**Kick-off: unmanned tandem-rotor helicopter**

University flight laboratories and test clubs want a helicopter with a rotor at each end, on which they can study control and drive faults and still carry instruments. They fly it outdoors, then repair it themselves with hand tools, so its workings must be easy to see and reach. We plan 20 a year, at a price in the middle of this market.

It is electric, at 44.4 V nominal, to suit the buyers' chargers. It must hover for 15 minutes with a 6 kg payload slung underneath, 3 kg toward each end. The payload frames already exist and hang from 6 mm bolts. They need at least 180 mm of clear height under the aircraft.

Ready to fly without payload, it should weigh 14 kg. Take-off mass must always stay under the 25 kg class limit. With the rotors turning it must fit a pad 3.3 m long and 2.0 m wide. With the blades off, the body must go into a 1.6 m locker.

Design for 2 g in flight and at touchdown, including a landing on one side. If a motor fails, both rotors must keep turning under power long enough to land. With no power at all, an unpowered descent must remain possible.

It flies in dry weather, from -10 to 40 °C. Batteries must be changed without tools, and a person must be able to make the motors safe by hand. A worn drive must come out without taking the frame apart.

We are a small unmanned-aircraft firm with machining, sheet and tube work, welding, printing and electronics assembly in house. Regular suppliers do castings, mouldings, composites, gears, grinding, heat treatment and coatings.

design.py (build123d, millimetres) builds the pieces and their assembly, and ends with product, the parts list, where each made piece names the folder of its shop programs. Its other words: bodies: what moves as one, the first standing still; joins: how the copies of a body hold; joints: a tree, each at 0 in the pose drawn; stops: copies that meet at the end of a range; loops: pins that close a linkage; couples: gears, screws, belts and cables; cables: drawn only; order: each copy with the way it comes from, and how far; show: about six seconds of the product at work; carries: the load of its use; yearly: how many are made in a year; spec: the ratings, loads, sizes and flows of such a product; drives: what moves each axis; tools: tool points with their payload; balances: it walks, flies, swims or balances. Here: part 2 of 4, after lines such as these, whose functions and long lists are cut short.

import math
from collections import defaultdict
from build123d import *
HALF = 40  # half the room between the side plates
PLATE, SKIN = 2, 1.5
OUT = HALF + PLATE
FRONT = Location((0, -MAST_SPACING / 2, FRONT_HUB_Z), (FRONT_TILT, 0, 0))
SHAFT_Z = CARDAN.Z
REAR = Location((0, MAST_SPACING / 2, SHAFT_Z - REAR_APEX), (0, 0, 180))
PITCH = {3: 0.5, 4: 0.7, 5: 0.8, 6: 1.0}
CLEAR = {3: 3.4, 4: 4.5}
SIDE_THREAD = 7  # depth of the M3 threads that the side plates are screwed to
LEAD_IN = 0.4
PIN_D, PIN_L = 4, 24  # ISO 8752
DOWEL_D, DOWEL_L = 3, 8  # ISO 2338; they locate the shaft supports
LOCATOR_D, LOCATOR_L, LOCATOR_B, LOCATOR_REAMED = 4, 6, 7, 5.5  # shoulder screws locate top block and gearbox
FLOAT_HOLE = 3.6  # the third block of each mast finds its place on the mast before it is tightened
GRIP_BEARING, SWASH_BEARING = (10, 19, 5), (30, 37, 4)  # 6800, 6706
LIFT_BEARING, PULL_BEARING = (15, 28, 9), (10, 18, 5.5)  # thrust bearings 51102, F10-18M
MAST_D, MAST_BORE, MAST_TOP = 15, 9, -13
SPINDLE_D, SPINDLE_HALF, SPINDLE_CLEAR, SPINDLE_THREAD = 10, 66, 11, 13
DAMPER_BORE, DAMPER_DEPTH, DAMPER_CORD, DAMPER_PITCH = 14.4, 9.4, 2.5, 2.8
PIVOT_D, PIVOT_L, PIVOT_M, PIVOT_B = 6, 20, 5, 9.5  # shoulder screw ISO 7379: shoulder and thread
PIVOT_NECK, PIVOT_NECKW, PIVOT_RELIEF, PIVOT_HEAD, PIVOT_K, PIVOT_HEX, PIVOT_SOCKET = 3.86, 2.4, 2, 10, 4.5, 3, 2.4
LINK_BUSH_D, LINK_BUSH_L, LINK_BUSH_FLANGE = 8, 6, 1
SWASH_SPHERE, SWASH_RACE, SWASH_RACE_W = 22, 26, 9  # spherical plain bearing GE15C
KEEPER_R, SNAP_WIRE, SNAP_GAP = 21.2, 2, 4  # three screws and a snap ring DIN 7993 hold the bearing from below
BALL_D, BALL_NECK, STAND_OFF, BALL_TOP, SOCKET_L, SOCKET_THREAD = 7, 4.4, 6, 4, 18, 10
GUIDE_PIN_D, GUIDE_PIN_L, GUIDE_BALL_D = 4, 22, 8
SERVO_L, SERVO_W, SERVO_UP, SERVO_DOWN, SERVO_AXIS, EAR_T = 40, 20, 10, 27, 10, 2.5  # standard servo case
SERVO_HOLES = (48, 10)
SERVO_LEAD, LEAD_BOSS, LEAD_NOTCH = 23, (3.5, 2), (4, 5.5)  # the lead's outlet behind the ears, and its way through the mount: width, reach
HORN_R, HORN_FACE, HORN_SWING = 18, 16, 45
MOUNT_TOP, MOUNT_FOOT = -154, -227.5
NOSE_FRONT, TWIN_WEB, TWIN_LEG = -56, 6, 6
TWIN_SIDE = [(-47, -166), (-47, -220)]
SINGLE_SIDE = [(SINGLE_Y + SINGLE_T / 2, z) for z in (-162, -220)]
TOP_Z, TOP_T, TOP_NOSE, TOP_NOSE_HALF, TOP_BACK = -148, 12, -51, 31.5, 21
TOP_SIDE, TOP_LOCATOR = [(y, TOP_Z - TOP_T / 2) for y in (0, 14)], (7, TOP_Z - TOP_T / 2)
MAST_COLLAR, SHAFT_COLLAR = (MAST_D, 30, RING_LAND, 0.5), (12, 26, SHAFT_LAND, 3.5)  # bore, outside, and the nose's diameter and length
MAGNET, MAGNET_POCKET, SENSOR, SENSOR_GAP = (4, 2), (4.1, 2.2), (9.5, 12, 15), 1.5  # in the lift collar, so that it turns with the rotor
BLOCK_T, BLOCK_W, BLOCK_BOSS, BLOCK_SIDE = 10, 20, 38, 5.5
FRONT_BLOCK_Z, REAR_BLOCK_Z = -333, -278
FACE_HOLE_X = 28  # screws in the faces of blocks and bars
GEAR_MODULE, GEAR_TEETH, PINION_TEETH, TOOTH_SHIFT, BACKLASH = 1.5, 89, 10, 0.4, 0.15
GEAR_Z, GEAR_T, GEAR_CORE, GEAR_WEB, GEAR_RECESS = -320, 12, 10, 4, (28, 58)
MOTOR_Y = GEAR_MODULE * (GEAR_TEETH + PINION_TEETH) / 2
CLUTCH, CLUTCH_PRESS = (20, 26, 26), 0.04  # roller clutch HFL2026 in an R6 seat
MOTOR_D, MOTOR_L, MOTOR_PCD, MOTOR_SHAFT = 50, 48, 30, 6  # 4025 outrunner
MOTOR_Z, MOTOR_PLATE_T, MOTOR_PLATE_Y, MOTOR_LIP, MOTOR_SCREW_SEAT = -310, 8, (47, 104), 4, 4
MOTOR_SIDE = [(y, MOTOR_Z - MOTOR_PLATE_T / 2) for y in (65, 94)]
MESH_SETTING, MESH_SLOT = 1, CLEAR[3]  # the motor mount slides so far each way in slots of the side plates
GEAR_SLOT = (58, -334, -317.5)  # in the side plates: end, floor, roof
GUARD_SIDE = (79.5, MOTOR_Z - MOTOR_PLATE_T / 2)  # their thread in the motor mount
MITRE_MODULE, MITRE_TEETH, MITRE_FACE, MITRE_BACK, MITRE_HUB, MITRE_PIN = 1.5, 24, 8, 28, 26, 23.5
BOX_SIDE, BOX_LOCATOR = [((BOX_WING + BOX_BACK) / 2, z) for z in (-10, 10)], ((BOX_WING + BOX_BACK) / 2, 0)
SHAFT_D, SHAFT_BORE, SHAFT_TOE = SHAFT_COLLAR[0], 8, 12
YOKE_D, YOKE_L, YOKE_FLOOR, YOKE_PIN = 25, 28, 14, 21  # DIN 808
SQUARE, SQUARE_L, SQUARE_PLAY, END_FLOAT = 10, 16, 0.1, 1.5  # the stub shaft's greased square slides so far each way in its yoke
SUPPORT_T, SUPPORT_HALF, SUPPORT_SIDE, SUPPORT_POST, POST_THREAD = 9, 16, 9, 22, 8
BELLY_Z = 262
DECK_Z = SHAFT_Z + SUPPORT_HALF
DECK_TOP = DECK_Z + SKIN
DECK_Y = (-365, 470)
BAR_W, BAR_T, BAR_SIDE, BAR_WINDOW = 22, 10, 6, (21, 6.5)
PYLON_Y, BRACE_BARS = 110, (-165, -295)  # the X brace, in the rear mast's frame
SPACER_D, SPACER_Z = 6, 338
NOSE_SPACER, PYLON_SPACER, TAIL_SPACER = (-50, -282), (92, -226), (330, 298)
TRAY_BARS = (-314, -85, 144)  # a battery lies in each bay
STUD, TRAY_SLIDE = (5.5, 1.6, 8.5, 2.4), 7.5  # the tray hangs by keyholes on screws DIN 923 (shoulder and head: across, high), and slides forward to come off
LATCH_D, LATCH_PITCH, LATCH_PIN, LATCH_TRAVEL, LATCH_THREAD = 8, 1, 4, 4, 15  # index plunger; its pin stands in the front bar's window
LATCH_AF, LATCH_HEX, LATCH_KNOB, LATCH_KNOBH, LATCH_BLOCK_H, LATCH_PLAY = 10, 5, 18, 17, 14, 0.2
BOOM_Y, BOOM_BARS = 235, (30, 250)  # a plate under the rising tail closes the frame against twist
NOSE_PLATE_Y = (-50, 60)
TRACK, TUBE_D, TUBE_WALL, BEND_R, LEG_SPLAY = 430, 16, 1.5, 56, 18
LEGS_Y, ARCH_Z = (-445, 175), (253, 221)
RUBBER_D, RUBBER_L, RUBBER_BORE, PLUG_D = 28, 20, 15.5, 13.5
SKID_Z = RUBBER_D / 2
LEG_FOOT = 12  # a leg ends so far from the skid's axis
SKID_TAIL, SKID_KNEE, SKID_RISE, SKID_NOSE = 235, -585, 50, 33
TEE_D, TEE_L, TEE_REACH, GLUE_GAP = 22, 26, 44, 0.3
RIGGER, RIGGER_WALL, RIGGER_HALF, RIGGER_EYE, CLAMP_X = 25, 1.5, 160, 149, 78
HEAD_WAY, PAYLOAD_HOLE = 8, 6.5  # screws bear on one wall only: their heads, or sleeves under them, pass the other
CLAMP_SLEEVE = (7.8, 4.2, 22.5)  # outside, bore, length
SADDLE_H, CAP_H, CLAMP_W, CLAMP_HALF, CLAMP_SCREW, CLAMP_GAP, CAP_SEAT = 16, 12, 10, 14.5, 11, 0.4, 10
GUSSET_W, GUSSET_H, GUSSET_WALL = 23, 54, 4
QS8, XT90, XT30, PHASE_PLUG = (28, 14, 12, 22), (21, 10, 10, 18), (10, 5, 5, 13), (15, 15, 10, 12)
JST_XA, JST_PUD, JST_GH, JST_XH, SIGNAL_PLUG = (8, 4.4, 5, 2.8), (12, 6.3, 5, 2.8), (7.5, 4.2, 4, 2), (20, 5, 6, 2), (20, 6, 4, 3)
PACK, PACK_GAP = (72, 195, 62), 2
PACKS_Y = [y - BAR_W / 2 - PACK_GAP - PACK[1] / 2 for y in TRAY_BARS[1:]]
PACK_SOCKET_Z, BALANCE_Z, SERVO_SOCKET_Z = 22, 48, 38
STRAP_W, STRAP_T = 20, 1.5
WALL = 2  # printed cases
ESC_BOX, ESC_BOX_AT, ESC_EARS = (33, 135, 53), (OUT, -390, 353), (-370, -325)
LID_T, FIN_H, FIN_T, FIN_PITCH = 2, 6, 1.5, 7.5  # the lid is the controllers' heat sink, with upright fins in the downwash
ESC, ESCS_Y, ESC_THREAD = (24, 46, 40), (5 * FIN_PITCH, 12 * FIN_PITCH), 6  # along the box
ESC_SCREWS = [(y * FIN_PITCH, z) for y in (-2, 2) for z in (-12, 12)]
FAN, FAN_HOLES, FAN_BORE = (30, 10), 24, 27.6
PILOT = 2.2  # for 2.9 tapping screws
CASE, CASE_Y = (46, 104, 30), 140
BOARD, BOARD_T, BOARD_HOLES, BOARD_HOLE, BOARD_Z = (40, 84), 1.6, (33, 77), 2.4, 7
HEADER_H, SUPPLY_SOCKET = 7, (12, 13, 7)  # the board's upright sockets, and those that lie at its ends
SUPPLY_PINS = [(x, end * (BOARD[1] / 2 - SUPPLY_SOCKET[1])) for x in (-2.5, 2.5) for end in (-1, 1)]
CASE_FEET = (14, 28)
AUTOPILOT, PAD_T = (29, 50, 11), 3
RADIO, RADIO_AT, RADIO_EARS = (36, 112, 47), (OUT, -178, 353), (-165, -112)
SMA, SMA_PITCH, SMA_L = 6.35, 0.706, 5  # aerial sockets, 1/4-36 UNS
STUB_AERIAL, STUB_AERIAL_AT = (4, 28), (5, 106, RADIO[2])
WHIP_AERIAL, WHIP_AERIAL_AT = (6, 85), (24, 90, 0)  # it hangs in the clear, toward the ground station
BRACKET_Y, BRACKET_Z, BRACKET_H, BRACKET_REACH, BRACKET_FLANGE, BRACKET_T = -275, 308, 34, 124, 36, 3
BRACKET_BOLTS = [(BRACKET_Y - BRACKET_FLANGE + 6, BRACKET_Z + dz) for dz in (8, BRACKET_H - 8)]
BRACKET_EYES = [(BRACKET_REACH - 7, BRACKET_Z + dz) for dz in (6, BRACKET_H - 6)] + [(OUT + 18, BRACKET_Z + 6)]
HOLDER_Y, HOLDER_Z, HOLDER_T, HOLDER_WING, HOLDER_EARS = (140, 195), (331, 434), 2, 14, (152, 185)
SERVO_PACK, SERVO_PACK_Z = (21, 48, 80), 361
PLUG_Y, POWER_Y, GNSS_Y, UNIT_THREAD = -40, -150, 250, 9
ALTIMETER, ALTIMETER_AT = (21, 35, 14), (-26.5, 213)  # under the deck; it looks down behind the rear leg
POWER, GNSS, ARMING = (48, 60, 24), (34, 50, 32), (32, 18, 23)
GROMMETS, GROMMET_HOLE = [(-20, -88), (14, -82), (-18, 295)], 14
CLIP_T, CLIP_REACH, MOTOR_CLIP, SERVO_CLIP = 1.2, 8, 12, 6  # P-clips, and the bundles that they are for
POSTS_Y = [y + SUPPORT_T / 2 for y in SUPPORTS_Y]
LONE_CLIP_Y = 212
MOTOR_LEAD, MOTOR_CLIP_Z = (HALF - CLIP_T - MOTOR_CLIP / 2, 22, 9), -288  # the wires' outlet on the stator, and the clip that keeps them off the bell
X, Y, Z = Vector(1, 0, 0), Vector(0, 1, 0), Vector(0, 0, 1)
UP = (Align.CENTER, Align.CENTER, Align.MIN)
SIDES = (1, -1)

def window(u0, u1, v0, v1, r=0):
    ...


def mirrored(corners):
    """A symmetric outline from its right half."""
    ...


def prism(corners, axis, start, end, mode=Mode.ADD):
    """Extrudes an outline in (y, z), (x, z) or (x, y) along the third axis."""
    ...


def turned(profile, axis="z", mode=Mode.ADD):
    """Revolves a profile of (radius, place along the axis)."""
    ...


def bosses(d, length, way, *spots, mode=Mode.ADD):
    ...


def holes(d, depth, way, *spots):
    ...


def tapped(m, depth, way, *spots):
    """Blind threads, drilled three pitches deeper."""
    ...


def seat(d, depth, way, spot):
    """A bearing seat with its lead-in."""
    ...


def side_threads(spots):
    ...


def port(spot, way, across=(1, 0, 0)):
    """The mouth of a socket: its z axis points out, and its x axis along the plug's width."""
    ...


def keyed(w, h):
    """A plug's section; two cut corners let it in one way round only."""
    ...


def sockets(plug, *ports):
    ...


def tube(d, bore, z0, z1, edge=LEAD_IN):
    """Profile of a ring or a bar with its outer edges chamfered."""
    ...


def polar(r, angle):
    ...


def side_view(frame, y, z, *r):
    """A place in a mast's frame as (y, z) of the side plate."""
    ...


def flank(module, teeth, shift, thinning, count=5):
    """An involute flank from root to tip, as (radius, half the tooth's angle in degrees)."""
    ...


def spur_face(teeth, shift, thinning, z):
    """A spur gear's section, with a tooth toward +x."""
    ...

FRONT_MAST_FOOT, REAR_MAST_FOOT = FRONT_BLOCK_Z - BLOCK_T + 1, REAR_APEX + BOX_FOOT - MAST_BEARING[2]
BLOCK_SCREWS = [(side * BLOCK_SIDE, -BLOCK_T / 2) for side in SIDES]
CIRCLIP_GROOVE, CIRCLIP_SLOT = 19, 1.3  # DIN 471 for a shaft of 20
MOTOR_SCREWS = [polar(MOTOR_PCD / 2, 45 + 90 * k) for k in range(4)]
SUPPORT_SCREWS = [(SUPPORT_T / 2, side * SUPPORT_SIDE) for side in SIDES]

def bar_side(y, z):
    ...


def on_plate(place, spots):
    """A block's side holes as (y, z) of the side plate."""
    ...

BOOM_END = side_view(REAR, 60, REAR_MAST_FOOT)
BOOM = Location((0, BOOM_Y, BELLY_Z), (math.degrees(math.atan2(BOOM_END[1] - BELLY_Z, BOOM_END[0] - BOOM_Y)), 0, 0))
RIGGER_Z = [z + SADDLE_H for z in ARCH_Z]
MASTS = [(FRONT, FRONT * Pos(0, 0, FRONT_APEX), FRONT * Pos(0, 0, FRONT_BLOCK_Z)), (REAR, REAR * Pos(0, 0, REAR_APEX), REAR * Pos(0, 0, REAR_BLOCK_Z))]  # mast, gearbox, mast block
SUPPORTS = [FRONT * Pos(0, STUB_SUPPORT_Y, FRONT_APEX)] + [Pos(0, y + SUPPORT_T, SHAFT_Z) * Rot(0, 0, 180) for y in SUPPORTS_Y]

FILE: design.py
BARS = ([Pos(0, y, z) for y, z in [(LEGS_Y[0], RIGGER_Z[0] + RIGGER), (LEGS_Y[1], BELLY_Z)] + [(y, BELLY_Z) for y in TRAY_BARS]]
        + [REAR * Pos(0, PYLON_Y, z) * Rot(90, 0, 0) for z in BRACE_BARS] + [BOOM * Pos(0, y, 0) for y in BOOM_BARS])
SUPPORT_HOLES = [spot for place in SUPPORTS for spot in on_plate(place, SUPPORT_SCREWS)]
BAR_HOLES = [spot for place in BARS for spot in on_plate(place, bar_side(0, 0))]
MAST_HOLES = [spot for frame, box, _ in MASTS for spot in on_plate(frame, TOP_SIDE + TWIN_SIDE + SINGLE_SIDE) + on_plate(box, BOX_SIDE)]
FLOAT_HOLES = [spot for _, _, block in MASTS for spot in on_plate(block, BLOCK_SCREWS)]
LOCATOR_HOLES = [spot for frame, box, _ in MASTS for spot in (side_view(frame, *TOP_LOCATOR), side_view(box, *BOX_LOCATOR))]
DOWEL_HOLES = [side_view(place, SUPPORT_T / 2, 0) for place in SUPPORTS]
CLIP_HOLES = [side_view(frame, MOTOR_Y + hand * (MOTOR_LEAD[1] - MOTOR_CLIP / 2 - CLIP_REACH), MOTOR_CLIP_Z) for frame, hand in zip((FRONT, REAR), SIDES)]
NOSE_SPACERS = [side_view(frame, *NOSE_SPACER) for frame in (FRONT, REAR)]
FRAME_SPACERS = [side_view(REAR, *PYLON_SPACER), TAIL_SPACER]
HANGER_SPACERS = [(y, SPACER_Z) for y in ESC_EARS + RADIO_EARS + HOLDER_EARS]


def make_side_plate():
    end, floor, roof = GEAR_SLOT
    jaw = FRONT_BLOCK_Z - BLOCK_T - SKIN
    nose = [(end, floor, 6), (end, roof, 6), (-10, roof, 10), (NOSE_FRONT, -292, 5), (NOSE_FRONT, MOUNT_TOP, 3), (-40, MOUNT_TOP, 6), (-32, TOP_Z, 6)]
    notch = [LEGS_Y[0] + side * (RIGGER / 2 + 0.25) for side in SIDES]
    edge = [side_view(FRONT, *c) for c in [(100, jaw, 10), (-40, jaw, 3), (-40, floor, 3)] + nose + [(78, TOP_Z, 12)]]
    edge += [(-410, DECK_Z, 30), (side_view(REAR, PYLON_Y, 0)[0], DECK_Z, 10)]
    edge += [side_view(REAR, *c) for c in [(PYLON_Y, TOP_Z, 4)] + nose[::-1] + [(-28, floor, 4), (-28, REAR_MAST_FOOT, 12)]]
    edge += [(*BOOM_END, 60), (BOOM_Y, BELLY_Z, 60), (notch[0], BELLY_Z, 2), (notch[0], RIGGER_Z[0] + RIGGER), (notch[1], RIGGER_Z[0] + RIGGER), (notch[1], BELLY_Z - 5, 2)]
    cutouts = [[side_view(frame, *c) for c in window(*w, 6)] for frame in (FRONT, REAR) for w in ((-19, 50, -222, -163), (48, 90, -278, -240))]
    cutouts += [[side_view(REAR, *c) for c in window(*w, 6)] for w in ((-36, 34, -268, -236), (44, 108, -374, -345))]
    r = MESH_SLOT / 2
    cutouts += [[side_view(frame, *c) for c in window(y - MESH_SETTING - r, y + MESH_SETTING + r, z - r, z + r, r)] for frame in (FRONT, REAR) for y, z in MOTOR_SIDE + [GUARD_SIDE]]
    low, high, bay = BELLY_Z + 16, SPACER_Z - 12, 46
    for k in range(7):  # a truss along the battery bay
        y, (base, peak) = -195 + k * bay, ((low, high), (high, low))[k % 2]
        cutouts.append([(y - bay + 9, base, 4), (y + bay - 9, base, 4), (y, peak, 4)])
    rail = DECK_Z - 17
    cutouts += [[(205, 282, 6), (310, 294, 6), (310, rail, 6), (205, rail, 6)], [(360, 304, 6), (440, 317, 6), (440, rail, 6), (360, rail, 6)], window(-415, -318, low, high - 4, 6)]
    cutouts.append(window(126, 186, low, high - 2, 6))  # for the fingers at the rear battery's plug
    screws = MAST_HOLES + SUPPORT_HOLES + BAR_HOLES + NOSE_SPACERS + FRAME_SPACERS + HANGER_SPACERS + BRACKET_BOLTS + CLIP_HOLES
    with BuildPart() as plate:
        prism(edge, "x", 0, PLATE)
        holes(4, PLATE, X, *[(0, y, RIGGER_Z[0] + RIGGER) for y in notch])  # clear the outrigger's corners
        for cutout in cutouts:
            prism(cutout, "x", 0, PLATE, Mode.SUBTRACT)
        for d, spots in ((3.2, screws), (FLOAT_HOLE, FLOAT_HOLES), (LOCATOR_D, LOCATOR_HOLES), (DOWEL_D, DOWEL_HOLES)):
            holes(d, PLATE, X, *[(0, y, z) for y, z in spots])
    return plate.part


def make_cross_bar():
    x, y = BAR_WINDOW
    with BuildPart() as bar:
        prism(window(-HALF, HALF, -BAR_W / 2, BAR_W / 2), "z", 0, BAR_T)
        prism(window(-x, x, -y, y, 5), "z", 0, BAR_T, Mode.SUBTRACT)
        holes(4, BAR_T, Z, *[(side * FACE_HOLE_X, 0, 0) for side in SIDES])
        side_threads(bar_side(0, 0))
    return bar.part


def make_frame_spacer():
    with BuildPart() as spacer:
        turned(tube(SPACER_D, 0, -HALF, HALF, 0.3), "x")
        side_threads([(0, 0)])
    return spacer.part


DECK_SCREWS = [(side * SUPPORT_POST, y) for y in POSTS_Y for side in SIDES]
CASE_SCREWS = [(side * CASE_FEET[0], CASE_Y + side * CASE_FEET[1]) for side in SIDES]
UNIT_SCREWS = [(side * 12, y + side * dy) for y, dy in ((PLUG_Y, 0), (POWER_Y, 22), (GNSS_Y, 18)) for side in SIDES]


def make_deck():
    with BuildPart() as deck:
        prism(window(-OUT, OUT, *DECK_Y, 4), "z", 0, SKIN)
        holes(3.2, SKIN, Z, (SUPPORT_POST, LONE_CLIP_Y, 0), *[(x, y, 0) for x, y in DECK_SCREWS + CASE_SCREWS + UNIT_SCREWS])
        holes(GROMMET_HOLE, SKIN, Z, *[(x, y, 0) for x, y in GROMMETS])
        for y in (-315, -265, 60, 375, 425):
            prism(window(-16, 16, y - 18, y + 18, 6), "z", 0, SKIN, Mode.SUBTRACT)
    return deck.part


TRAY_STUDS = [(side * FACE_HOLE_X, y) for y in TRAY_BARS for side in SIDES]
HEAD_R = 2.75  # the latch block's screw heads stand in the front bar's window, and are the tray's stops
LATCH_Y, LATCH_SCREWS = LATCH_PIN / 2 + LATCH_PLAY - BAR_WINDOW[1], [(side * 9, TRAY_SLIDE + HEAD_R - BAR_WINDOW[1]) for side in SIDES]


def make_battery_tray():
    slot, keyhole = STUD[0] / 2 + 0.15, STUD[2] + 0.8
    with BuildPart() as tray:
        prism(window(-OUT, OUT, TRAY_BARS[0] - BAR_W / 2 - 2, TRAY_BARS[-1] + TRAY_SLIDE + keyhole / 2 + 4, 4), "z", -SKIN, 0)
        for x, y in TRAY_STUDS:
            prism(window(x - slot, x + slot, y - slot, y + TRAY_SLIDE + slot, slot), "z", -SKIN, 0, Mode.SUBTRACT)
            holes(keyhole, SKIN, -Z, (x, y + TRAY_SLIDE, 0))
        holes(LATCH_D + 0.5, SKIN, -Z, (0, TRAY_BARS[0] + LATCH_Y, 0))
        holes(3.2, SKIN, -Z, *[(x, TRAY_BARS[0] + y, 0) for x, y in LATCH_SCREWS])
        for y in PACKS_Y:
            for side in SIDES:
                prism(window(side * PACK[0] / 2, side * (OUT + 5), y - STRAP_W / 2 - 3, y + STRAP_W / 2 + 3, 2.5), "z", -SKIN, 0, Mode.SUBTRACT)
                prism(window(-24, 24, y + side * 14, y + side * 84, 6), "z", -SKIN, 0, Mode.SUBTRACT)
    return tray.part


def make_latch_block():
    (x, y), _ = LATCH_SCREWS
    with BuildPart() as block:
        prism(mirrored([(x + 4, y + 4, 3), (x + 4, y - 4, 3), (5, LATCH_Y - 7.5, 4)]), "z", -LATCH_BLOCK_H, 0)
        holes(LATCH_D, LATCH_BLOCK_H, -Z, (0, LATCH_Y, 0))
        tapped(3, POST_THREAD, -Z, *[(x, y, 0) for x, y in LATCH_SCREWS])
    return block.part


BOOM_SCREWS = [(side * FACE_HOLE_X, y) for y in BOOM_BARS for side in SIDES]


def make_boom_plate():
    front, back = BOOM_BARS
    bay = (back - front - BAR_W) / 5
    with BuildPart() as plate:
        prism(window(-OUT, OUT, front - BAR_W / 2, back + BAR_W / 2, 4), "z", -SKIN, 0)
        holes(CLEAR[4], SKIN, -Z, *[(x, y, 0) for x, y in BOOM_SCREWS])
        for k in range(4):
            y, side = front + BAR_W / 2 + (k + 1) * bay, SIDES[k % 2]
            prism([(30 * side, y - bay + 9, 4), (30 * side, y + bay - 9, 4), (-30 * side, y, 4)], "z", -SKIN, 0, Mode.SUBTRACT)
    return plate.part


def make_nose_plate():
    front, back = NOSE_PLATE_Y
    with BuildPart() as plate:
        prism(window(0.25 - HALF, HALF - 0.25, front, back, 4), "z", -SKIN, 0)
        prism([(0, front + 3, 2.5), (24, -22, 2.5), (-24, -22, 2.5)], "z", -SKIN, 0, Mode.SUBTRACT)
        prism([(0, back - 5, 2.5), (-26, 24, 2.5), (26, 24, 2.5)], "z", -SKIN, 0, Mode.SUBTRACT)
        holes(3.2, SKIN, -Z, *[(side * FACE_HOLE_X, 0, 0) for side in SIDES])
    return plate.part


def make_pylon_brace():
    top, foot = BRACE_BARS
    middle = (top + foot) / 2
    with BuildPart() as brace:
        prism(window(-OUT, OUT, foot - BAR_W / 2, top + BAR_W / 2, 3), "y", PYLON_Y, PYLON_Y + SKIN)
        for side in SIDES:
            for corners in ([(0, middle + side * 10, 2.5), (24, middle + side * 52, 2.5), (-24, middle + side * 52, 2.5)],
                            [(side * 7, middle, 2.5), (side * 31, middle + 43, 2.5), (side * 31, middle - 43, 2.5)]):
                prism(corners, "y", PYLON_Y, PYLON_Y + SKIN, Mode.SUBTRACT)
        holes(CLEAR[4], SKIN, Y, *[(side * FACE_HOLE_X, PYLON_Y, z) for side in SIDES for z in BRACE_BARS])
    return brace.part


# ---------------------------------------------------------------- landing gear
def make_outrigger():
    half, inner = RIGGER / 2, RIGGER / 2 - RIGGER_WALL
    with BuildPart() as rigger:
        prism(window(-half, half, -half, half), "x", -RIGGER_HALF, RIGGER_HALF)
        prism(window(-inner, inner, -inner, inner), "x", -RIGGER_HALF, RIGGER_HALF, Mode.SUBTRACT)
        for side in SIDES:
            holes(CLEAR[4], RIGGER, Z, (side * CLAMP_X, 0, -half), (side * FACE_HOLE_X, 0, -half))
            holes(HEAD_WAY, half, Z, (side * FACE_HOLE_X, 0, -half), (side * CLAMP_X, 0, 0))
            holes(PAYLOAD_HOLE, RIGGER, Z, (side * RIGGER_EYE, 0, -half))
    return rigger.part


def make_clamp_sleeve():
    d, bore, length = CLAMP_SLEEVE
    with BuildPart() as sleeve:
        turned(tube(d, bore, 0, length))
    return sleeve.part


def make_gusset():
    with BuildPart() as gusset:
        prism([(0, 0), (GUSSET_W, 0), (GUSSET_W, 8, 4), (3, GUSSET_H), (0, GUSSET_H)], "y", -BAR_W / 2, BAR_W / 2)
        holes(CLEAR[3], GUSSET_W, X, *[(0, y, z) for y, z in bar_side(0, 0)])
        holes(6.5, GUSSET_W, X, *[(GUSSET_WALL, y, z) for y, z in bar_side(0, 0)])
    return gusset.part


def make_leg_saddle():
    with BuildPart() as saddle:
        prism(mirrored([(CLAMP_HALF, CLAMP_GAP), (CLAMP_HALF, SADDLE_H, 2)]), "x", -CLAMP_W / 2, CLAMP_W / 2)
        holes(TUBE_D, CLAMP_W, X, (-CLAMP_W / 2, 0, 0))
        holes(4, SADDLE_H, Z, (0, 0, 0))
        tapped(3, SIDE_THREAD, Z, *[(0, side * CLAMP_SCREW, CLAMP_GAP) for side in SIDES])
    return saddle.part


def make_leg_cap():
    with BuildPart() as cap:
        prism(mirrored([(CLAMP_HALF, -CLAMP_GAP), (CLAMP_HALF, -CAP_SEAT), (7.5, -CAP_SEAT), (5.5, -CAP_H)]), "x", -CLAMP_W / 2, CLAMP_W / 2)
        holes(TUBE_D, CLAMP_W, X, (-CLAMP_W / 2, 0, 0))
        holes(CLEAR[3], CAP_H, -Z, *[(0, side * CLAMP_SCREW, 0) for side in SIDES])
    return cap.part


LEG_UP = Vector(-math.sin(math.radians(LEG_SPLAY)), 0, math.cos(math.radians(LEG_SPLAY)))  # along the right leg


def leg_corners(arch_z):
    foot = Vector(TRACK / 2, 0, SKID_Z) + LEG_UP * LEG_FOOT
    knee = foot + LEG_UP * ((arch_z - foot.Z) / LEG_UP.Z)
    return [foot, knee, Vector(-knee.X, 0, knee.Z), Vector(-foot.X, 0, foot.Z)]


def skid_corners():
    reach = SKID_NOSE + BEND_R * math.tan(math.radians(SKID_RISE / 2))
    return [Vector(0, SKID_TAIL, 0), Vector(0, SKID_KNEE, 0), Vector(0, SKID_KNEE, 0) + Vector(0, *polar(reach, 180 - SKID_RISE))]


def bent_tube(corners):
    with BuildPart() as piece:
        with BuildLine() as path:
            FilletPolyline(*corners, radius=BEND_R)
        with BuildSketch(Plane(origin=corners[0], z_dir=corners[1] - corners[0])):
            Circle(TUBE_D / 2)
            Circle(TUBE_D / 2 - TUBE_WALL, mode=Mode.SUBTRACT)
        sweep(path=path.line)
    return piece.part


def make_front_leg():
    return bent_tube(leg_corners(ARCH_Z[0]))


def make_rear_leg():
    return bent_tube(leg_corners(ARCH_Z[1]))


def make_skid():
    return bent_tube(skid_corners())


def make_leg_joint():
    with BuildPart() as tee:
        bosses(TEE_D + 1, TEE_L, Y, (0, -TEE_L / 2, 0))
        bosses(TEE_D - 1, TEE_REACH, Z, (0, 0, 0))
        seat(TUBE_D + GLUE_GAP, TEE_REACH - LEG_FOOT, -Z, (0, 0, TEE_REACH))
        seat(TUBE_D + GLUE_GAP, TEE_L, Y, (0, -TEE_L / 2, 0))
    return tee.part


# ---------------------------------------------------------------- cases and brackets
ESC_LID_SCREWS = [(y, z) for y in (5, ESC_BOX[1] - 5) for z in (4, ESC_BOX[2] - 4)]
FAN_AT = (ESC_BOX[0] / 2 + 1, ESC_BOX[1] - WALL, ESC_BOX[2] / 2)
FAN_SCREWS = [(side * FAN_HOLES / 2, -FAN_HOLES / 2) for side in SIDES]


def make_controller_box():
    w, length, h = ESC_BOX
    with BuildPart() as box:
        prism(window(0, length, 0, h, 3), "x", 0, w)
        prism(window(WALL, length - WALL, WALL, h - WALL, 1), "x", WALL, w, Mode.SUBTRACT)
        bosses(7, w, X, *[(0, y, z) for y, z in ESC_LID_SCREWS])
        holes(PILOT, 10, -X, *[(w, y, z) for y, z in ESC_LID_SCREWS])
        for k in range(5):  # louvres: the air comes in under each rib
            z = 9 + 8 * k
            prism([(1, z + 2.5), (-3, z + 1), (-3, z + 3), (1, z + 7)], "x", 0, w)
            prism(window(4, w - 4, z, z + 2), "y", -1, WALL, Mode.SUBTRACT)
        for y in ESC_EARS:
            y -= ESC_BOX_AT[1]
            prism([(y - 9, 1), (y - 7, SPACER_Z - ESC_BOX_AT[2] - 6, 5), (y + 7, SPACER_Z - ESC_BOX_AT[2] - 6, 5), (y + 9, 1)], "x", 0, 4)
            holes(CLEAR[3], 4, X, (0, y, SPACER_Z - ESC_BOX_AT[2]))
        holes(FAN_BORE, WALL, Y, FAN_AT)
        holes(3.2, WALL, Y, *[Vector(FAN_AT) + (x, 0, z) for x, z in FAN_SCREWS])
        for y in ESCS_Y:  # ways for the plugs and wires, above the deck
            prism(window(y - ESC[1] / 2, y + ESC[1] / 2, DECK_TOP - ESC_BOX_AT[2], (h + ESC[2]) / 2, 3), "x", 0, WALL, Mode.SUBTRACT)
        holes(7, WALL, X, (0, POSTS_Y[0] - ESC_BOX_AT[1], SHAFT_Z + SUPPORT_SIDE - ESC_BOX_AT[2]))  # clears a frame screw
    return box.part


FINS_Y = [(k + 1.5) * FIN_PITCH for k in range(round(ESC_BOX[1] / FIN_PITCH) - 2)]
SINK_SCREWS = [(y + dy, ESC_BOX[2] / 2 + dz) for y in ESCS_Y for dy, dz in ESC_SCREWS]


def make_controller_lid():
    w, length, h = ESC_BOX
    with BuildPart() as lid:
        prism(window(0, length, 0, h, 3), "x", w, w + LID_T)
        with Locations(*[(w + LID_T + FIN_H / 2, y, h / 2) for y in FINS_Y]):
            Box(FIN_H, FIN_T, h)
        holes(3.2, LID_T, X, *[(w, y, z) for y, z in ESC_LID_SCREWS + SINK_SCREWS])
    return lid.part


CASE_LID_SCREWS = [(a * (CASE[0] / 2 - 4), b * (CASE[1] / 2 - 4)) for a in SIDES for b in SIDES]
BOARD_SCREWS = [(a * BOARD_HOLES[0] / 2, b * BOARD_HOLES[1] / 2) for a in SIDES for b in SIDES]


def make_avionics_case():
    w, length, h = CASE
    feet, board = [(x, y - CASE_Y, 0) for x, y in CASE_SCREWS], BOARD_Z + BOARD_T
    with BuildPart() as case:
        prism(window(-w / 2, w / 2, -length / 2, length / 2, 3), "z", 0, h)
        prism(window(WALL - w / 2, w / 2 - WALL, WALL - length / 2, length / 2 - WALL, 1), "z", WALL, h, Mode.SUBTRACT)
        bosses(7, h, Z, *[(x, y, 0) for x, y in CASE_LID_SCREWS])
        holes(PILOT, 10, -Z, *[(x, y, h) for x, y in CASE_LID_SCREWS])
        bosses(5.5, BOARD_Z, Z, *[(x, y, 0) for x, y in BOARD_SCREWS])
        holes(1.7, 5.8, -Z, *[(x, y, BOARD_Z) for x, y in BOARD_SCREWS])
        bosses(7, BOARD_Z - 1.5, Z, *feet)
        holes(PILOT, BOARD_Z, Z, *feet)
        prism(window(-15, 15, h - 7, h + 5, 2), "y", -length / 2, length / 2, Mode.SUBTRACT)  # leads leave at both ends
        prism(window(-SUPPLY_SOCKET[0] / 2, SUPPLY_SOCKET[0] / 2, board, board + SUPPLY_SOCKET[2], 1), "y", -length / 2, length / 2, Mode.SUBTRACT)  # for the supply plugs
    return case.part


def make_avionics_lid():
    w, length, h = CASE
    with BuildPart() as lid:
        prism(window(-w / 2, w / 2, -length / 2, length / 2, 3), "z", h, h + WALL)
        prism(window(WALL + 0.3 - w / 2, w / 2 - WALL - 0.3, 9 - length / 2, length / 2 - 9, 1), "z", h - 1, h)
        holes(3.2, WALL, Z, *[(x, y, h) for x, y in CASE_LID_SCREWS])
    return lid.part


def make_servo_board():
    with BuildPart() as board:
        prism(window(-BOARD[0] / 2, BOARD[0] / 2, -BOARD[1] / 2, BOARD[1] / 2), "z", 0, BOARD_T)
        holes(BOARD_HOLE, BOARD_T, Z, *[(x, y, 0) for x, y in BOARD_SCREWS])
        holes(1.9, BOARD_T, Z, *[(x, y, 0) for x, y in SUPPLY_PINS])
    return board.part


def make_side_bracket():
    t, y, top = BRACKET_T, BRACKET_Y, BRACKET_Z + BRACKET_H
    with BuildPart() as bracket:
        prism([(OUT, y - BRACKET_FLANGE), (OUT + t, y - BRACKET_FLANGE), (OUT + t, y - t, t), (BRACKET_REACH, y - t), (BRACKET_REACH, y), (OUT, y, 2 * t)], "z", BRACKET_Z, top)
        prism(window(0, BRACKET_REACH, BRACKET_Z, top, 2), "y", y - BRACKET_FLANGE, y, Mode.INTERSECT)
        holes(CLEAR[3], t, X, *[(OUT, *spot) for spot in BRACKET_BOLTS])
        holes(CLEAR[3], t, -Y, *[(x, y, z) for x, z in BRACKET_EYES])
    return bracket.part


HOLDER_WING_Z = 388  # the rear motor's wires pass under it


def make_pack_holder():
    t, (front, back), (foot, top) = HOLDER_T, HOLDER_Y, HOLDER_Z
    with BuildPart() as holder:
        prism([(OUT - HOLDER_WING, front), (OUT + t, front, 2 * t), (OUT + t, back), (OUT, back), (OUT, front + t, t), (OUT - HOLDER_WING, front + t)], "z", foot, top)
        prism(window(front, front + 2 * t + 1, foot, HOLDER_WING_Z), "x", 0, OUT + t, Mode.SUBTRACT)
        holes(CLEAR[3], t, X, *[(OUT, y, SPACER_Z) for y in HOLDER_EARS])
    return holder.part


# ---------------------------------------------------------------- bought parts
HEADS = {3: (5.5, 3, 2.5), 4: (7, 4, 3), 5: (8.5, 5, 4), 6: (10, 6, 5)}  # ISO 4762: across, high, socket


def hex_socket(across, top, depth):
    extrude(Plane.XY.offset(top) * Face(Wire.make_polygon([polar(across / math.sqrt(3), 60 * k) for k in range(6)])), amount=depth, dir=-Z, mode=Mode.SUBTRACT)


def shank(m, length):
    return [(0, -length), (0.38 * m, -length), (m / 2, 0.12 * m - length), (m / 2, 0)]


def make_cap_screw(m, length):
    d, h, key = HEADS[m]
    with BuildPart() as screw:
        turned(shank(m, length) + [(d / 2, 0), (d / 2, 0.9 * h), (0.45 * d, h), (0, h)])
        hex_socket(key, h, 0.55 * h)
    return screw.part


def make_button_screw(m, length):
    d, h = 1.9 * m, 0.55 * m
    with BuildPart() as screw:
        turned(shank(m, length) + [(d / 2, 0), (d / 2, 0.15 * h), (0.36 * d, 0.72 * h), (0.24 * d, h), (0, h)])
        hex_socket(0.64 * m, h, 0.6 * h)
    return screw.part


def make_tapping_screw(d, length):
    with BuildPart() as screw:
        turned([(0, -length), (0.1 * d, -length), (d / 2, 0.8 * d - length), (d / 2, 0), (0.95 * d, 0), (0.95 * d, 0.48 * d), (0.62 * d, 0.83 * d), (0, 0.83 * d)])
        holes(0.7 * d, 0.4 * d, -Z, (0, 0, 0.83 * d))
    return screw.part

def make_shoulder_screw(d, length, m, b, neck, neck_w, relief, head, k, key, socket):
    down = (Align.CENTER, Align.CENTER, Align.MAX)
    with BuildPart() as screw:
        with Locations((0, 0, length + k)):
            Cylinder(head / 2, k, align=down)
        chamfer(screw.edges().group_by(Axis.Z)[-1], 0.04 * head)
        hex_socket(key, length + k, socket)
        with Locations((0, 0, length)):
            Cylinder(0.47 * d, relief, align=down)
        with Locations((0, 0, length - relief)):
            Cylinder(d / 2, length - relief, align=down)  # the ground shoulder
        chamfer(screw.edges().group_by(Axis.Z)[0], 0.03 * d)
        Cylinder(neck / 2, neck_w, align=down)
        with Locations((0, 0, -neck_w)):
            Cylinder(m / 2, b - neck_w, align=down)  # the thread, at its major diameter
        chamfer(screw.edges().group_by(Axis.Z)[0], 0.6 * PITCH[m])
    return screw.part


def make_pivot_screw():
    return make_shoulder_screw(PIVOT_D, PIVOT_L, PIVOT_M, PIVOT_B, PIVOT_NECK, PIVOT_NECKW, PIVOT_RELIEF, PIVOT_HEAD, PIVOT_K, PIVOT_HEX, PIVOT_SOCKET)


LOCATOR_NECK, LOCATOR_NECKW, LOCATOR_RELIEF, LOCATOR_HEAD, LOCATOR_K, LOCATOR_HEX, LOCATOR_SOCKET = 2.2, 1.5, 1, 7, 3, 2, 1.5


def make_locating_screw():
    return make_shoulder_screw(LOCATOR_D, LOCATOR_L, 3, LOCATOR_B, LOCATOR_NECK, LOCATOR_NECKW, LOCATOR_RELIEF, LOCATOR_HEAD, LOCATOR_K, LOCATOR_HEX, LOCATOR_SOCKET)


STUD_THREAD = 6


def make_tray_stud():
    d, length, head, k = STUD
    with BuildPart() as screw:
        turned(shank(4, STUD_THREAD) + [(d / 2, 0), (d / 2, length), (head / 2, length), (head / 2, length + k, 0.5), (0, length + k)])
        prism(window(-0.5, 0.5, length + k / 2, length + k), "y", -head, head, Mode.SUBTRACT)
    return screw.part


def make_set_screw(m):
    with BuildPart() as screw:
        turned(shank(m, m) + [(0, 0)])
        hex_socket(m / 2, 0, 0.4 * m)
    return screw.part


def make_dowel():
    with BuildPart() as dowel:
        turned(tube(DOWEL_D, 0, 0, DOWEL_L, 0.3))
    return dowel.part


def make_snap_ring():
    d = SWASH_BEARING[0]
    gap = math.degrees(2 * math.asin(SNAP_GAP / d))
    with BuildPart() as ring:
        Torus(d / 2, SNAP_WIRE / 2, major_angle=360 - gap, rotation=(0, 0, gap / 2))
    return ring.part


def make_latch_body():
    with BuildPart() as body:
        Cylinder(LATCH_D / 2, LATCH_THREAD, align=(Align.CENTER, Align.CENTER, Align.MAX))
        chamfer(body.edges().group_by(Axis.Z)[0], 0.6 * LATCH_PITCH)
        with BuildSketch():
            RegularPolygon(LATCH_AF / 2, 6, major_radius=False)
        extrude(amount=LATCH_HEX)
        Cylinder(LATCH_PIN / 2 + 0.03, 4 * LATCH_THREAD, mode=Mode.SUBTRACT)
    return body.part


def make_latch_plunger():
    low, r = LATCH_HEX + 0.3, LATCH_KNOB / 2  # the knob's underside
    with BuildPart() as plunger:
        with Locations((0, 0, -LATCH_THREAD - LATCH_TRAVEL)):
            Cylinder(LATCH_PIN / 2, LATCH_THREAD + LATCH_TRAVEL + low + 1, align=UP)
        chamfer(plunger.edges().group_by(Axis.Z)[0], 0.08 * LATCH_PIN)
        with BuildSketch(Plane.XZ):
            with BuildLine():
                neck = Spline((0.62 * r, low), (0.94 * r, low + 0.55 * LATCH_KNOBH), tangents=((-0.1, 1), (1, 0.9)))
                rim = ThreePointArc(neck @ 1, (r, low + 0.65 * LATCH_KNOBH), (0.93 * r, low + 0.76 * LATCH_KNOBH))
                crown = Spline(rim @ 1, (0, low + LATCH_KNOBH), tangents=((-0.6, 0.5), (-1, 0)))
                Polyline(crown @ 1, (0, low), neck @ 0)
            make_face()
        revolve(axis=Axis.Z)
    return plunger.part


def make_lock_nut(m):
    across, body, h = {3: (5.5, 2.4, 4), 4: (7, 3.2, 5), 5: (8, 4.7, 6.2)}[m]
    with BuildPart() as nut:
        prism([polar(across / math.sqrt(3), 60 * k) for k in range(6)], "z", 0, body)
        bosses(0.9 * across, h, Z, (0, 0, 0))
        holes(m, h, Z, (0, 0, 0))
    return nut.part


def make_ring(bore, d, h):
    with BuildPart() as ring:
        turned(window(bore / 2, d / 2, 0, h))
    return ring.part


def make_inner_ring(bore, d, h):
    return make_ring(bore, bore + 0.32 * (d - bore), h)


def make_outer_ring(bore, d, h):
    """With the balls and both shields, which lie a little under the faces."""
    inner, lip = bore / 2 + 0.16 * (d - bore) + 0.2, bore / 2 + 0.36 * (d - bore)
    with BuildPart() as ring:
        turned([(inner, 0.3), (lip, 0.3), (lip, 0), (d / 2, 0), (d / 2, h), (lip, h), (lip, h - 0.3), (inner, h - 0.3)])
    return ring.part


def make_housing_washer(bore, d, h):
    return make_ring(bore + 0.4, d, 0.3 * h)


def make_shaft_washer(bore, d, h):
    """With the caged balls, which run on the housing washer."""
    ball, r = 0.4 * h, (bore + d) / 4
    with BuildPart() as washer:
        turned(window(bore / 2, d / 2 - 0.15, 0.7 * h, h))
        turned(window(bore / 2 + 0.4, d / 2 - 0.4, 0.45 * h, 0.55 * h))
        bosses(0.9 * ball, ball, Z, *[(*polar(r, 36 * k), 0.3 * h) for k in range(10)])
    return washer.part


def make_roller_clutch():
    """It locks when its cup is turned anticlockwise, as seen on the stamped end, which is the top."""
    bore, d, h = CLUTCH
    with BuildPart() as clutch:
        turned([(bore / 2 + 1, 0), (d / 2, 0, 0.8), (d / 2, h, 0.8), (bore / 2 + 1, h), (bore / 2, h - 1), (bore / 2, 1)])
        turned(window(bore / 2 + 1.3, d / 2 - 1.1, h - 0.1, h), mode=Mode.SUBTRACT)  # the stamped band
    return clutch.part


def make_o_ring():
    with BuildPart() as ring:
        Torus((SPINDLE_D + DAMPER_CORD) / 2, DAMPER_CORD / 2)
    return ring.part


def make_rod(length):
    with BuildPart() as rod:
        turned(shank(3, length) + [(0, 0)])
    return rod.part


SPRING_PIN_D, SPRING_PIN_L = PIN_D, PIN_L  # the diameter is that of the drilled hole
SPRING_PIN_WALL = 0.8  # wall thickness
SPRING_PIN_CHAMFER = 0.75  # length of the tapered ends
SPRING_PIN_SLOT = 0.48  # slot width, fitted


def make_spring_pin_pin():
    with BuildPart() as pin:
        with Locations((0, 0, -SPRING_PIN_L / 2)):
            Cylinder(SPRING_PIN_D / 2, SPRING_PIN_L)
            chamfer(pin.edges().filter_by(GeomType.CIRCLE), SPRING_PIN_CHAMFER, 0.5 * SPRING_PIN_WALL)
            Cylinder(SPRING_PIN_D / 2 - SPRING_PIN_WALL, SPRING_PIN_L, mode=Mode.SUBTRACT)
        with Locations((0, -SPRING_PIN_D / 2, -SPRING_PIN_L / 2)):
            Box(SPRING_PIN_SLOT, SPRING_PIN_D, SPRING_PIN_L, mode=Mode.SUBTRACT)
    return pin.part


LIFT_BORE, LIFT_OD, LIFT_H = LIFT_BEARING
LIFT_HB = 16  # bore of the housing washer, clear of the shaft
LIFT_R = 0.3  # smallest corner radius of the washers
LIFT_BALL = 4.762  # ball diameter
LIFT_N = 12  # balls


def lift_helper(bore, outside):
    with BuildPart() as washer:
        Cylinder(outside / 2, (LIFT_H - 0.55 * LIFT_BALL) / 2, align=(Align.CENTER, Align.CENTER, Align.MIN))
        Cylinder(bore / 2, LIFT_H, mode=Mode.SUBTRACT)
        fillet(washer.edges().filter_by(GeomType.CIRCLE).group_by(Axis.Z)[0], LIFT_R)
        with Locations((0, 0, LIFT_H / 2 + 0.02 * LIFT_BALL - 0.02)):
            Torus((LIFT_BORE + LIFT_OD) / 4, 0.52 * LIFT_BALL, mode=Mode.SUBTRACT)  # the groove that the balls run in
    return washer.part


def make_lift_housing_washer():
    return lift_helper(LIFT_HB, LIFT_OD)


def make_lift_balls():
    with BuildPart() as balls:
        Cylinder((LIFT_BORE + LIFT_OD) / 4 + 0.58 * LIFT_BALL, 0.35 * LIFT_BALL)  # the cage
        Cylinder((LIFT_BORE + LIFT_OD) / 4 - 0.58 * LIFT_BALL, LIFT_H, mode=Mode.SUBTRACT)
        with PolarLocations((LIFT_BORE + LIFT_OD) / 4, LIFT_N):
            Sphere(LIFT_BALL / 2)
    return Pos(0, 0, LIFT_H / 2) * balls.part


def make_lift_shaft_washer():
    return Location((0, 0, LIFT_H), (180, 0, 0)) * lift_helper(LIFT_BORE, LIFT_OD - 0.2)


def make_circlip():
    with BuildPart() as clip:
        turned(window(CIRCLIP_GROOVE / 2, 11.8, 0, 1.2))
        prism(window(-5.8, 5.8, -13.4, -9.5, 1.5), "z", 0, 1.2)
        prism(window(-1.8, 1.8, -14, 0), "z", 0, 1.2, Mode.SUBTRACT)
        holes(2, 1.2, Z, *[(side * 3.8, -11.3, 0) for side in SIDES])
    return clip.part


def make_link_bush():
    with BuildPart() as bush:
        bore, foot = PIVOT_D / 2 + 0.02, LINK_BUSH_FLANGE - LINK_BUSH_L
        turned([(bore, foot), (LINK_BUSH_D / 2 - 0.3, foot), (LINK_BUSH_D / 2, foot + 0.5), (LINK_BUSH_D / 2, 0), (6, 0), (6, LINK_BUSH_FLANGE), (bore, LINK_BUSH_FLANGE)])
    return bush.part


def make_link_ball():
    with BuildPart() as ball:
        Sphere(BALL_D / 2)
        bosses(BALL_NECK, STAND_OFF + BALL_TOP, Z, (0, 0, -STAND_OFF))
        holes(3.05, STAND_OFF + BALL_TOP, Z, (0, 0, -STAND_OFF))
    return ball.part


def make_link_socket():
    """The eye's axis is x, the shank points down."""
    with BuildPart() as socket:
        bosses(9.6, 3.2, X, (-1.6, 0, 0))
        turned([(0, -3), (1.5, -3), (2.8, -9), (2.8, -SOCKET_L), (1.5, -SOCKET_L), (1.5, SOCKET_THREAD - SOCKET_L), (0, SOCKET_THREAD - SOCKET_L)])
        Sphere(BALL_D / 2 + 0.03, mode=Mode.SUBTRACT)
    return socket.part


def make_guide_ball():
    with BuildPart() as ball:
        Sphere(GUIDE_BALL_D / 2)
        Cylinder(GUIDE_PIN_D / 2 + 0.02, GUIDE_BALL_D, mode=Mode.SUBTRACT)
    return ball.part


def make_swash_ball():
    with BuildPart() as ball:
        Sphere(SWASH_SPHERE / 2)
        Box(SWASH_SPHERE, SWASH_SPHERE, 12, mode=Mode.INTERSECT)
        holes(MAST_D + 0.05, 12, Z, (0, 0, -6))
    return ball.part


def make_swash_race():
    with BuildPart() as race:
        Cylinder(SWASH_RACE / 2, SWASH_RACE_W)
        Sphere(SWASH_SPHERE / 2 + 0.03, mode=Mode.SUBTRACT)
    return race.part


def make_servo_case():
    """The ears' underside is z = 0, the output is the z axis, and the case's longer end lies toward -x."""
    middle, half = SERVO_AXIS - SERVO_L / 2, SERVO_W / 2
    with BuildPart() as case:
        prism(window(middle - SERVO_L / 2, SERVO_AXIS, -half, half, 2), "z", -SERVO_DOWN, SERVO_UP)
        prism(window(middle - 27, middle + 27, -half, half, 1.5), "z", 0, EAR_T)
        holes(CLEAR[3], EAR_T, Z, *[(middle + a * SERVO_HOLES[0] / 2, b * SERVO_HOLES[1] / 2, 0) for a in SIDES for b in SIDES])
        bosses(13, 1, Z, (0, 0, SERVO_UP))
        holes(6, 5, -Z, (0, 0, SERVO_UP + 1))
        bosses(*LEAD_BOSS, X, (SERVO_AXIS, 0, -SERVO_LEAD))
    return case.part


def make_servo_output():
    """The output shaft with its metal horn, which points along x."""
    with BuildPart() as output:
        bosses(5.9, 6, Z, (0, 0, SERVO_UP - 3.9))
        prism([(-5, -5.5, 4.5), (HORN_R + 3.5, -3.3, 3), (HORN_R + 3.5, 3.3, 3), (-5, 5.5, 4.5)], "z", SERVO_UP + 1.3, HORN_FACE)
        bosses(5.5, 1.6, Z, (0, 0, HORN_FACE))
        holes(3, HORN_FACE, Z, (HORN_R, 0, 0))
    return output.part


def make_motor_stator():
    x, y, top = MOTOR_LEAD
    with BuildPart() as stator:
        turned([(3.05, 0), (MOTOR_D / 2, 0), (MOTOR_D / 2, 9), (9, 9), (9, 14), (20, 14), (20, 39), (3.05, 39)])
        prism([(15, 17), (21, 6), (x + 3, y - 5), (x - 3, y + 5)], "z", 1, top)  # leads the three phase wires clear of the bell
        bosses(MOTOR_CLIP + 1.5, top - 1, Z, (x, y, 1))
        holes(4, 8, Z, *[(x, y, 0) for x, y in MOTOR_SCREWS])
    return stator.part


def make_motor_rotor():
    r, tip = MOTOR_D / 2, GEAR_Z - GEAR_T - MOTOR_Z - 1
    with BuildPart() as rotor:
        turned([(0, tip), (3, tip), (3, 39.1), (6, 39.1), (6, 44), (20.4, 44), (20.4, 10), (r, 10), (r, MOTOR_L - 2), (r - 3, MOTOR_L), (0, MOTOR_L)])
        holes(8, 4, -Z, *[(*polar(13.5, 60 * k), MOTOR_L) for k in range(6)])
        prism(window(2.5, 4, -3, 3), "z", -8, -1, Mode.SUBTRACT)  # flat for the set screw
    return rotor.part


PINION_SCREW_Z = -4.5


def make_pinion():
    foot = GEAR_Z - GEAR_T - MOTOR_Z - 1
    with BuildPart() as pinion:
        extrude(spur_face(PINION_TEETH, TOOTH_SHIFT, 0.05, foot), amount=GEAR_T + 3, dir=Z)
        turned(window(0, 7, foot + GEAR_T + 2.5, -0.5))
        holes(MOTOR_SHAFT, -foot, -Z, (0, 0, 0))
        holes(4, 8, X, (0, 0, PINION_SCREW_Z))
    return pinion.part


# Gears and yoke are ordered with their pin holes, those of the gears in line with a tooth; with the masts' holes these set the rotors 90 degrees apart
def make_mitre_gear(bore, land):
    """The apex is the origin, the back lies toward -z, the pin runs along y, and a tooth points along each axis."""
    root2 = math.sqrt(2)
    pitch = MITRE_MODULE * MITRE_TEETH / 2
    cone = pitch * root2
    toe = 1 - MITRE_FACE / cone
    tip, root = (pitch + MITRE_MODULE / root2, MITRE_MODULE / root2 - pitch), (pitch - 2 * MITRE_MODULE / root2, -2 * MITRE_MODULE / root2 - pitch)
    side = flank(MITRE_MODULE, MITRE_TEETH * root2, 0, BACKLASH, 4)
    side.append((side[-1][0] + 0.3, side[-1][1] - 0.4))
    half = [polar(r, 180 / (MITRE_TEETH * root2) - a) for r, a in side]
    gap = [Vector(u / root2, v, u / root2 - 2 * pitch) for u, v in half + [(u, -v) for u, v in reversed(half)]]
    small, large = ([p * scale for p in gap] for scale in (toe - 0.08, 1.08))
    cutter = Solid(Shell([Face(Wire.make_polygon(ring)) for ring in [small, large] + [[small[k - 1], small[k], large[k], large[k - 1]] for k in range(len(gap))]]))
    with BuildPart() as gear:
        turned([(bore / 2, root[1] * toe), (root[0] * toe, root[1] * toe), (tip[0] * toe, tip[1] * toe), tip, root, (MITRE_HUB / 2, root[1]),
                (MITRE_HUB / 2, 0.5 - MITRE_BACK), (land / 2, 0.5 - MITRE_BACK), (land / 2, -MITRE_BACK), (bore / 2, -MITRE_BACK)])
        with PolarLocations(0, MITRE_TEETH, start_angle=180 / MITRE_TEETH):
            add(cutter, mode=Mode.SUBTRACT)
        holes(PIN_D, MITRE_HUB, Y, (0, -MITRE_HUB / 2, -MITRE_PIN))
    return gear.part


def make_yoke(ears, sliding=False):
    """The joint's centre is the origin, the hub lies toward -z, and the ears stand on the axis named. The hub is pinned along x, or slides on a square."""
    with BuildPart() as yoke:
        prism([(-6, -11), (6, -11), (6, 6, 6), (-6, 6, 6)], ears, -YOKE_D / 2, YOKE_D / 2)
        prism(window(-7, 7, -12, 7), ears, -7.05, 7.05, Mode.SUBTRACT)
        bosses(YOKE_D, YOKE_L + 6, Z, (0, 0, -YOKE_L), mode=Mode.INTERSECT)
        turned(window(0, YOKE_D / 2, -YOKE_L, -10.5))
        holes(6.06, 2 * YOKE_D, {"x": X, "y": Y}[ears], {"x": X, "y": Y}[ears] * -YOKE_D)
        if sliding:
            prism(window(-SQUARE / 2, SQUARE / 2, -SQUARE / 2, SQUARE / 2), "z", -YOKE_L, -YOKE_FLOOR, Mode.SUBTRACT)
            turned([(0, -YOKE_L), (SHAFT_D / 2 + LEAD_IN, -YOKE_L), (SQUARE / 2 - LEAD_IN, 1 - YOKE_L), (0, 1 - YOKE_L)], mode=Mode.SUBTRACT)
        else:
            seat(SHAFT_D, YOKE_L - YOKE_FLOOR, Z, (0, 0, -YOKE_L))
            holes(PIN_D, YOKE_D, X, (-YOKE_D / 2, 0, -YOKE_PIN))
    return yoke.part


def make_cardan_cross():
    with BuildPart() as cross:
        Box(14, 12, 14)
        for way in (X, Z):
            bosses(6, YOKE_D - 1, way, way * (0.5 - YOKE_D / 2))
    return cross.part


def make_skid_rubber():
    with BuildPart() as rubber:
        turned([(RUBBER_BORE / 2, 0), (RUBBER_D / 2, 0, 3), (RUBBER_D / 2, RUBBER_L / 2, 2), (RUBBER_D / 2 - 2.5, RUBBER_L / 2 + 3, 2), (RUBBER_D / 2 - 2.5, RUBBER_L, 1), (RUBBER_BORE / 2, RUBBER_L)])
    return rubber.part


def make_skid_plug():
    with BuildPart() as plug:
        turned([(0, -10), (PLUG_D / 2 - 1, -10), (PLUG_D / 2, -8), (PLUG_D / 2, 0), (TUBE_D / 2, 0), (TUBE_D / 2, 4, 3), (0, 4.5)])
    return plug.part


def make_unit(size, r=2, threads=()):
    """The case of an electric unit, standing on z = 0."""
    w, length, h = size
    with BuildPart() as unit:
        prism(window(-w / 2, w / 2, -length / 2, length / 2, r), "z", 0, h)
        fillet(unit.faces().sort_by(Axis.Z)[-1].edges(), min(r / 2, h / 4))
        if threads:
            holes(3, UNIT_THREAD, Z, *[(x, y, 0) for x, y in threads])
    return unit.part


def make_plug(w, h, inside, outside):
    with BuildPart() as plug:
        prism(keyed(w, h), "z", -inside, outside)
    return plug.part


PACK_PORT, SERVO_PACK_PORT = port((0, PACK[1] / 2, PACK_SOCKET_Z), Y), port((0, SERVO_PACK[1] / 2, SERVO_SOCKET_Z), Y)


def make_flight_battery():
    with BuildPart() as pack:
        add(make_unit(PACK, 4))
        sockets(QS8, PACK_PORT)
        sockets(JST_XH, port((0, PACK[1] / 2, BALANCE_Z), Y))  # for the charger's balance lead
    return pack.part


def make_servo_battery():
    with BuildPart() as pack:
        add(make_unit(SERVO_PACK, 4))
        sockets(XT30, SERVO_PACK_PORT)
    return pack.part


PHASE_PORT, BUS_PORT = port((-ESC[0], -13, 11), -X, Y), port((-ESC[0], 0, -4), -X, Y)
ESC_FEEDS = [(-ESC[0], y, 0) for y in (9, 15.5)]


def make_motor_controller():
    """The origin is the middle of its heat spreader, which faces +x."""
    t, length, h = ESC
    with BuildPart() as unit:
        prism(window(-length / 2, length / 2, -h / 2, h / 2, 2), "x", -t, 0)
        holes(3, ESC_THREAD, -X, *[(0, y, z) for y, z in ESC_SCREWS])
        sockets(PHASE_PLUG, PHASE_PORT)
        sockets(JST_GH, BUS_PORT)
    return unit.part


def unit_threads(y):
    return [(x, v - y) for x, v in UNIT_SCREWS if abs(v - y) < 30]


FEED_PORTS, METER_PORT = [port((x, -POWER[1] / 2, 15), -Y) for x in (-11, 11)], port((-POWER[0] / 2, 0, 17), -X, Y)
GNSS_PORT, ALTIMETER_PORT = port((6, -GNSS[1] / 2, 27), -Y), port((0, ALTIMETER[1] / 2, 9), Y)


def make_power_module():
    with BuildPart() as unit:
        add(make_unit(POWER, 2, unit_threads(POWER_Y)))
        sockets(XT90, *FEED_PORTS)
        sockets(JST_GH, METER_PORT)
    return unit.part


def make_satellite_receiver():
    with BuildPart() as unit:
        add(make_unit(GNSS, 3, unit_threads(GNSS_Y)))
        sockets(JST_GH, GNSS_PORT)
    return unit.part


def make_altimeter():
    with BuildPart() as unit:
        add(make_unit(ALTIMETER))
        sockets(JST_GH, ALTIMETER_PORT)
    return unit.part


def make_pad():
    with BuildPart() as pad:
        prism(window(-AUTOPILOT[0] / 2, AUTOPILOT[0] / 2, -AUTOPILOT[1] / 2, AUTOPILOT[1] / 2, 2), "z", 0, PAD_T)
    return pad.part


SIGNAL_PORT = port((0, -17, AUTOPILOT[2]), Z)
PILOT_PORTS = {name: port((column * 8.5, end * AUTOPILOT[1] / 2, (2.8, 7.6)[row]), end * Y) for name, column, row, end in (
    ("front Hall", -1, 0, -1), ("front bus", -1, 1, -1), ("meter", 0, 0, -1), ("rear bus", 0, 1, -1), ("radio", 1, 1, -1),
    ("rear Hall", -1, 1, 1), ("altimeter", 0, 1, 1), ("satellite", 1, 1, 1))}


def make_autopilot():
    with BuildPart() as unit:
        add(make_unit(AUTOPILOT))
        sockets(SIGNAL_PLUG, SIGNAL_PORT)
        sockets(JST_GH, *PILOT_PORTS.values())
    return unit.part


HEADER_PORT, SUPPLY_PORT = port((0, 0, HEADER_H), Z), port((0, SUPPLY_SOCKET[1] / 2, SUPPLY_SOCKET[2] / 2), Y)


def make_header(plug):
    """An upright socket on the board; its pins are left out"""
    with BuildPart() as header:
        Box(plug[0] + 2, plug[1] + 2, HEADER_H, align=UP)
        sockets(plug, HEADER_PORT)
    return header.part


def make_supply_socket():
    with BuildPart() as socket:
        Box(*SUPPLY_SOCKET, align=UP)
        sockets(XT30, SUPPLY_PORT)
    return socket.part


ARMING_PORT = port((0, 0, ARMING[2]), Z)


def make_arming_socket():
    with BuildPart() as socket:
        add(make_unit(ARMING, 2, unit_threads(PLUG_Y)))
        sockets(QS8, ARMING_PORT)
    return socket.part


def make_arming_plug():
    w, depth = ARMING[0] / 2, ARMING[1] / 2
    with BuildPart() as plug:
        prism(keyed(*QS8[:2]), "z", -QS8[2], 0)
        prism(mirrored([(w, 0), (w + 1, 8, 4), (w - 2, 19, 6)]), "y", -depth, depth)
        prism(window(-6, 6, 9, 14, 2.5), "y", -depth, depth, Mode.SUBTRACT)
    return plug.part


RADIO_PORT = port((10, RADIO[1], 38), Y)


def make_radio():
    w, length, h = RADIO
    with BuildPart() as radio:
        prism(window(0, w, 0, length, 2), "z", 0, h - 3)
        for y in RADIO_EARS:
            y -= RADIO_AT[1]
            prism(window(y - 7, y + 7, SPACER_Z - RADIO_AT[2] - 6, 8, 4), "x", 0, 2)
            holes(CLEAR[3], 2, X, (0, y, SPACER_Z - RADIO_AT[2]))
        bosses(SMA, SMA_L, -Z, WHIP_AERIAL_AT)
        sockets(JST_GH, RADIO_PORT)
    return radio.part


def make_radio_lid():
    w, length, h = RADIO
    with BuildPart() as lid:
        prism(window(0, w, 0, length, 2), "z", h - 3, h)
        bosses(5, 5, Z, (w / 2, 25, h))  # the binding button
        bosses(SMA, SMA_L, Z, STUB_AERIAL_AT)
    return lid.part


def make_aerial(d, length):
    with BuildPart() as aerial:
        turned([(SMA / 2, 0), (4, 0), (4, SMA_L + 2), (d / 2, SMA_L + 4), (d / 2, length, 1.5), (0, length), (0, SMA_L), (SMA / 2, SMA_L)])
    return aerial.part


def make_fan():
    half, t = FAN[0] / 2, FAN[1]
    with BuildPart() as fan:
        prism(window(-half, half, -half, half, 2.5), "y", -t, 0)
        holes(FAN_BORE, t, -Y, (0, 0, 0))
        bosses(16, t, -Y, (0, 0, 0))
        for k in range(7):
            prism([polar(6, 360 * k / 7 - 15), polar(14.5, 360 * k / 7), polar(14.5, 360 * k / 7 + 22), polar(6, 360 * k / 7 + 15)], "y", -6, -4)
        holes(3.2, t, -Y, *[(a * FAN_HOLES / 2, 0, b * FAN_HOLES / 2) for a in SIDES for b in SIDES])
    return fan.part


def make_strap():
    w, h = PACK[0] / 2, PACK[2]
    with BuildPart() as strap:
        prism(window(-w - STRAP_T, w + STRAP_T, -SKIN - STRAP_T, h + STRAP_T, STRAP_T), "y", -STRAP_W / 2, STRAP_W / 2)
        prism(window(-w, w, -SKIN, h), "y", -STRAP_W / 2, STRAP_W / 2, Mode.SUBTRACT)
    return strap.part


def make_grommet():
    """It is pushed in from above, with its tapered lip first."""
    r, lip, barb = GROMMET_HOLE / 2, GROMMET_HOLE / 2 + 2, GROMMET_HOLE / 2 + 1
    with BuildPart() as grommet:
        turned([(r - 2, -2.5, 0.4), (r - 0.5, -2.5), (barb, -0.5), (barb, 0), (r, 0), (r, SKIN), (lip, SKIN, 0.8), (lip, SKIN + 2, 0.8), (r - 2, SKIN + 2, 0.4)])
    return grommet.part


def make_p_clip(d):
    # An open band, drawn shut by its screw
    """The cable runs along y above x = 0, and the screw stands at +x."""
    r, screw = d / 2 + CLIP_T, d / 2 + CLIP_REACH
    with BuildPart() as clip:
        prism(window(0, screw + 5, -5, 5), "z", 0, 2 * CLIP_T)
        bosses(2 * r, 10, Y, (0, -5, r))
        holes(d, 10, Y, (0, -5, r))
        holes(4.4, 2 * CLIP_T, Z, (screw, 0, 0))
    return clip.part


SENSOR_AT = Vector(-MAST_COLLAR[1] / 2 - SENSOR_GAP - SENSOR[0] / 2, 0, TOP_Z - TOP_T - SENSOR[2])  # under the top block
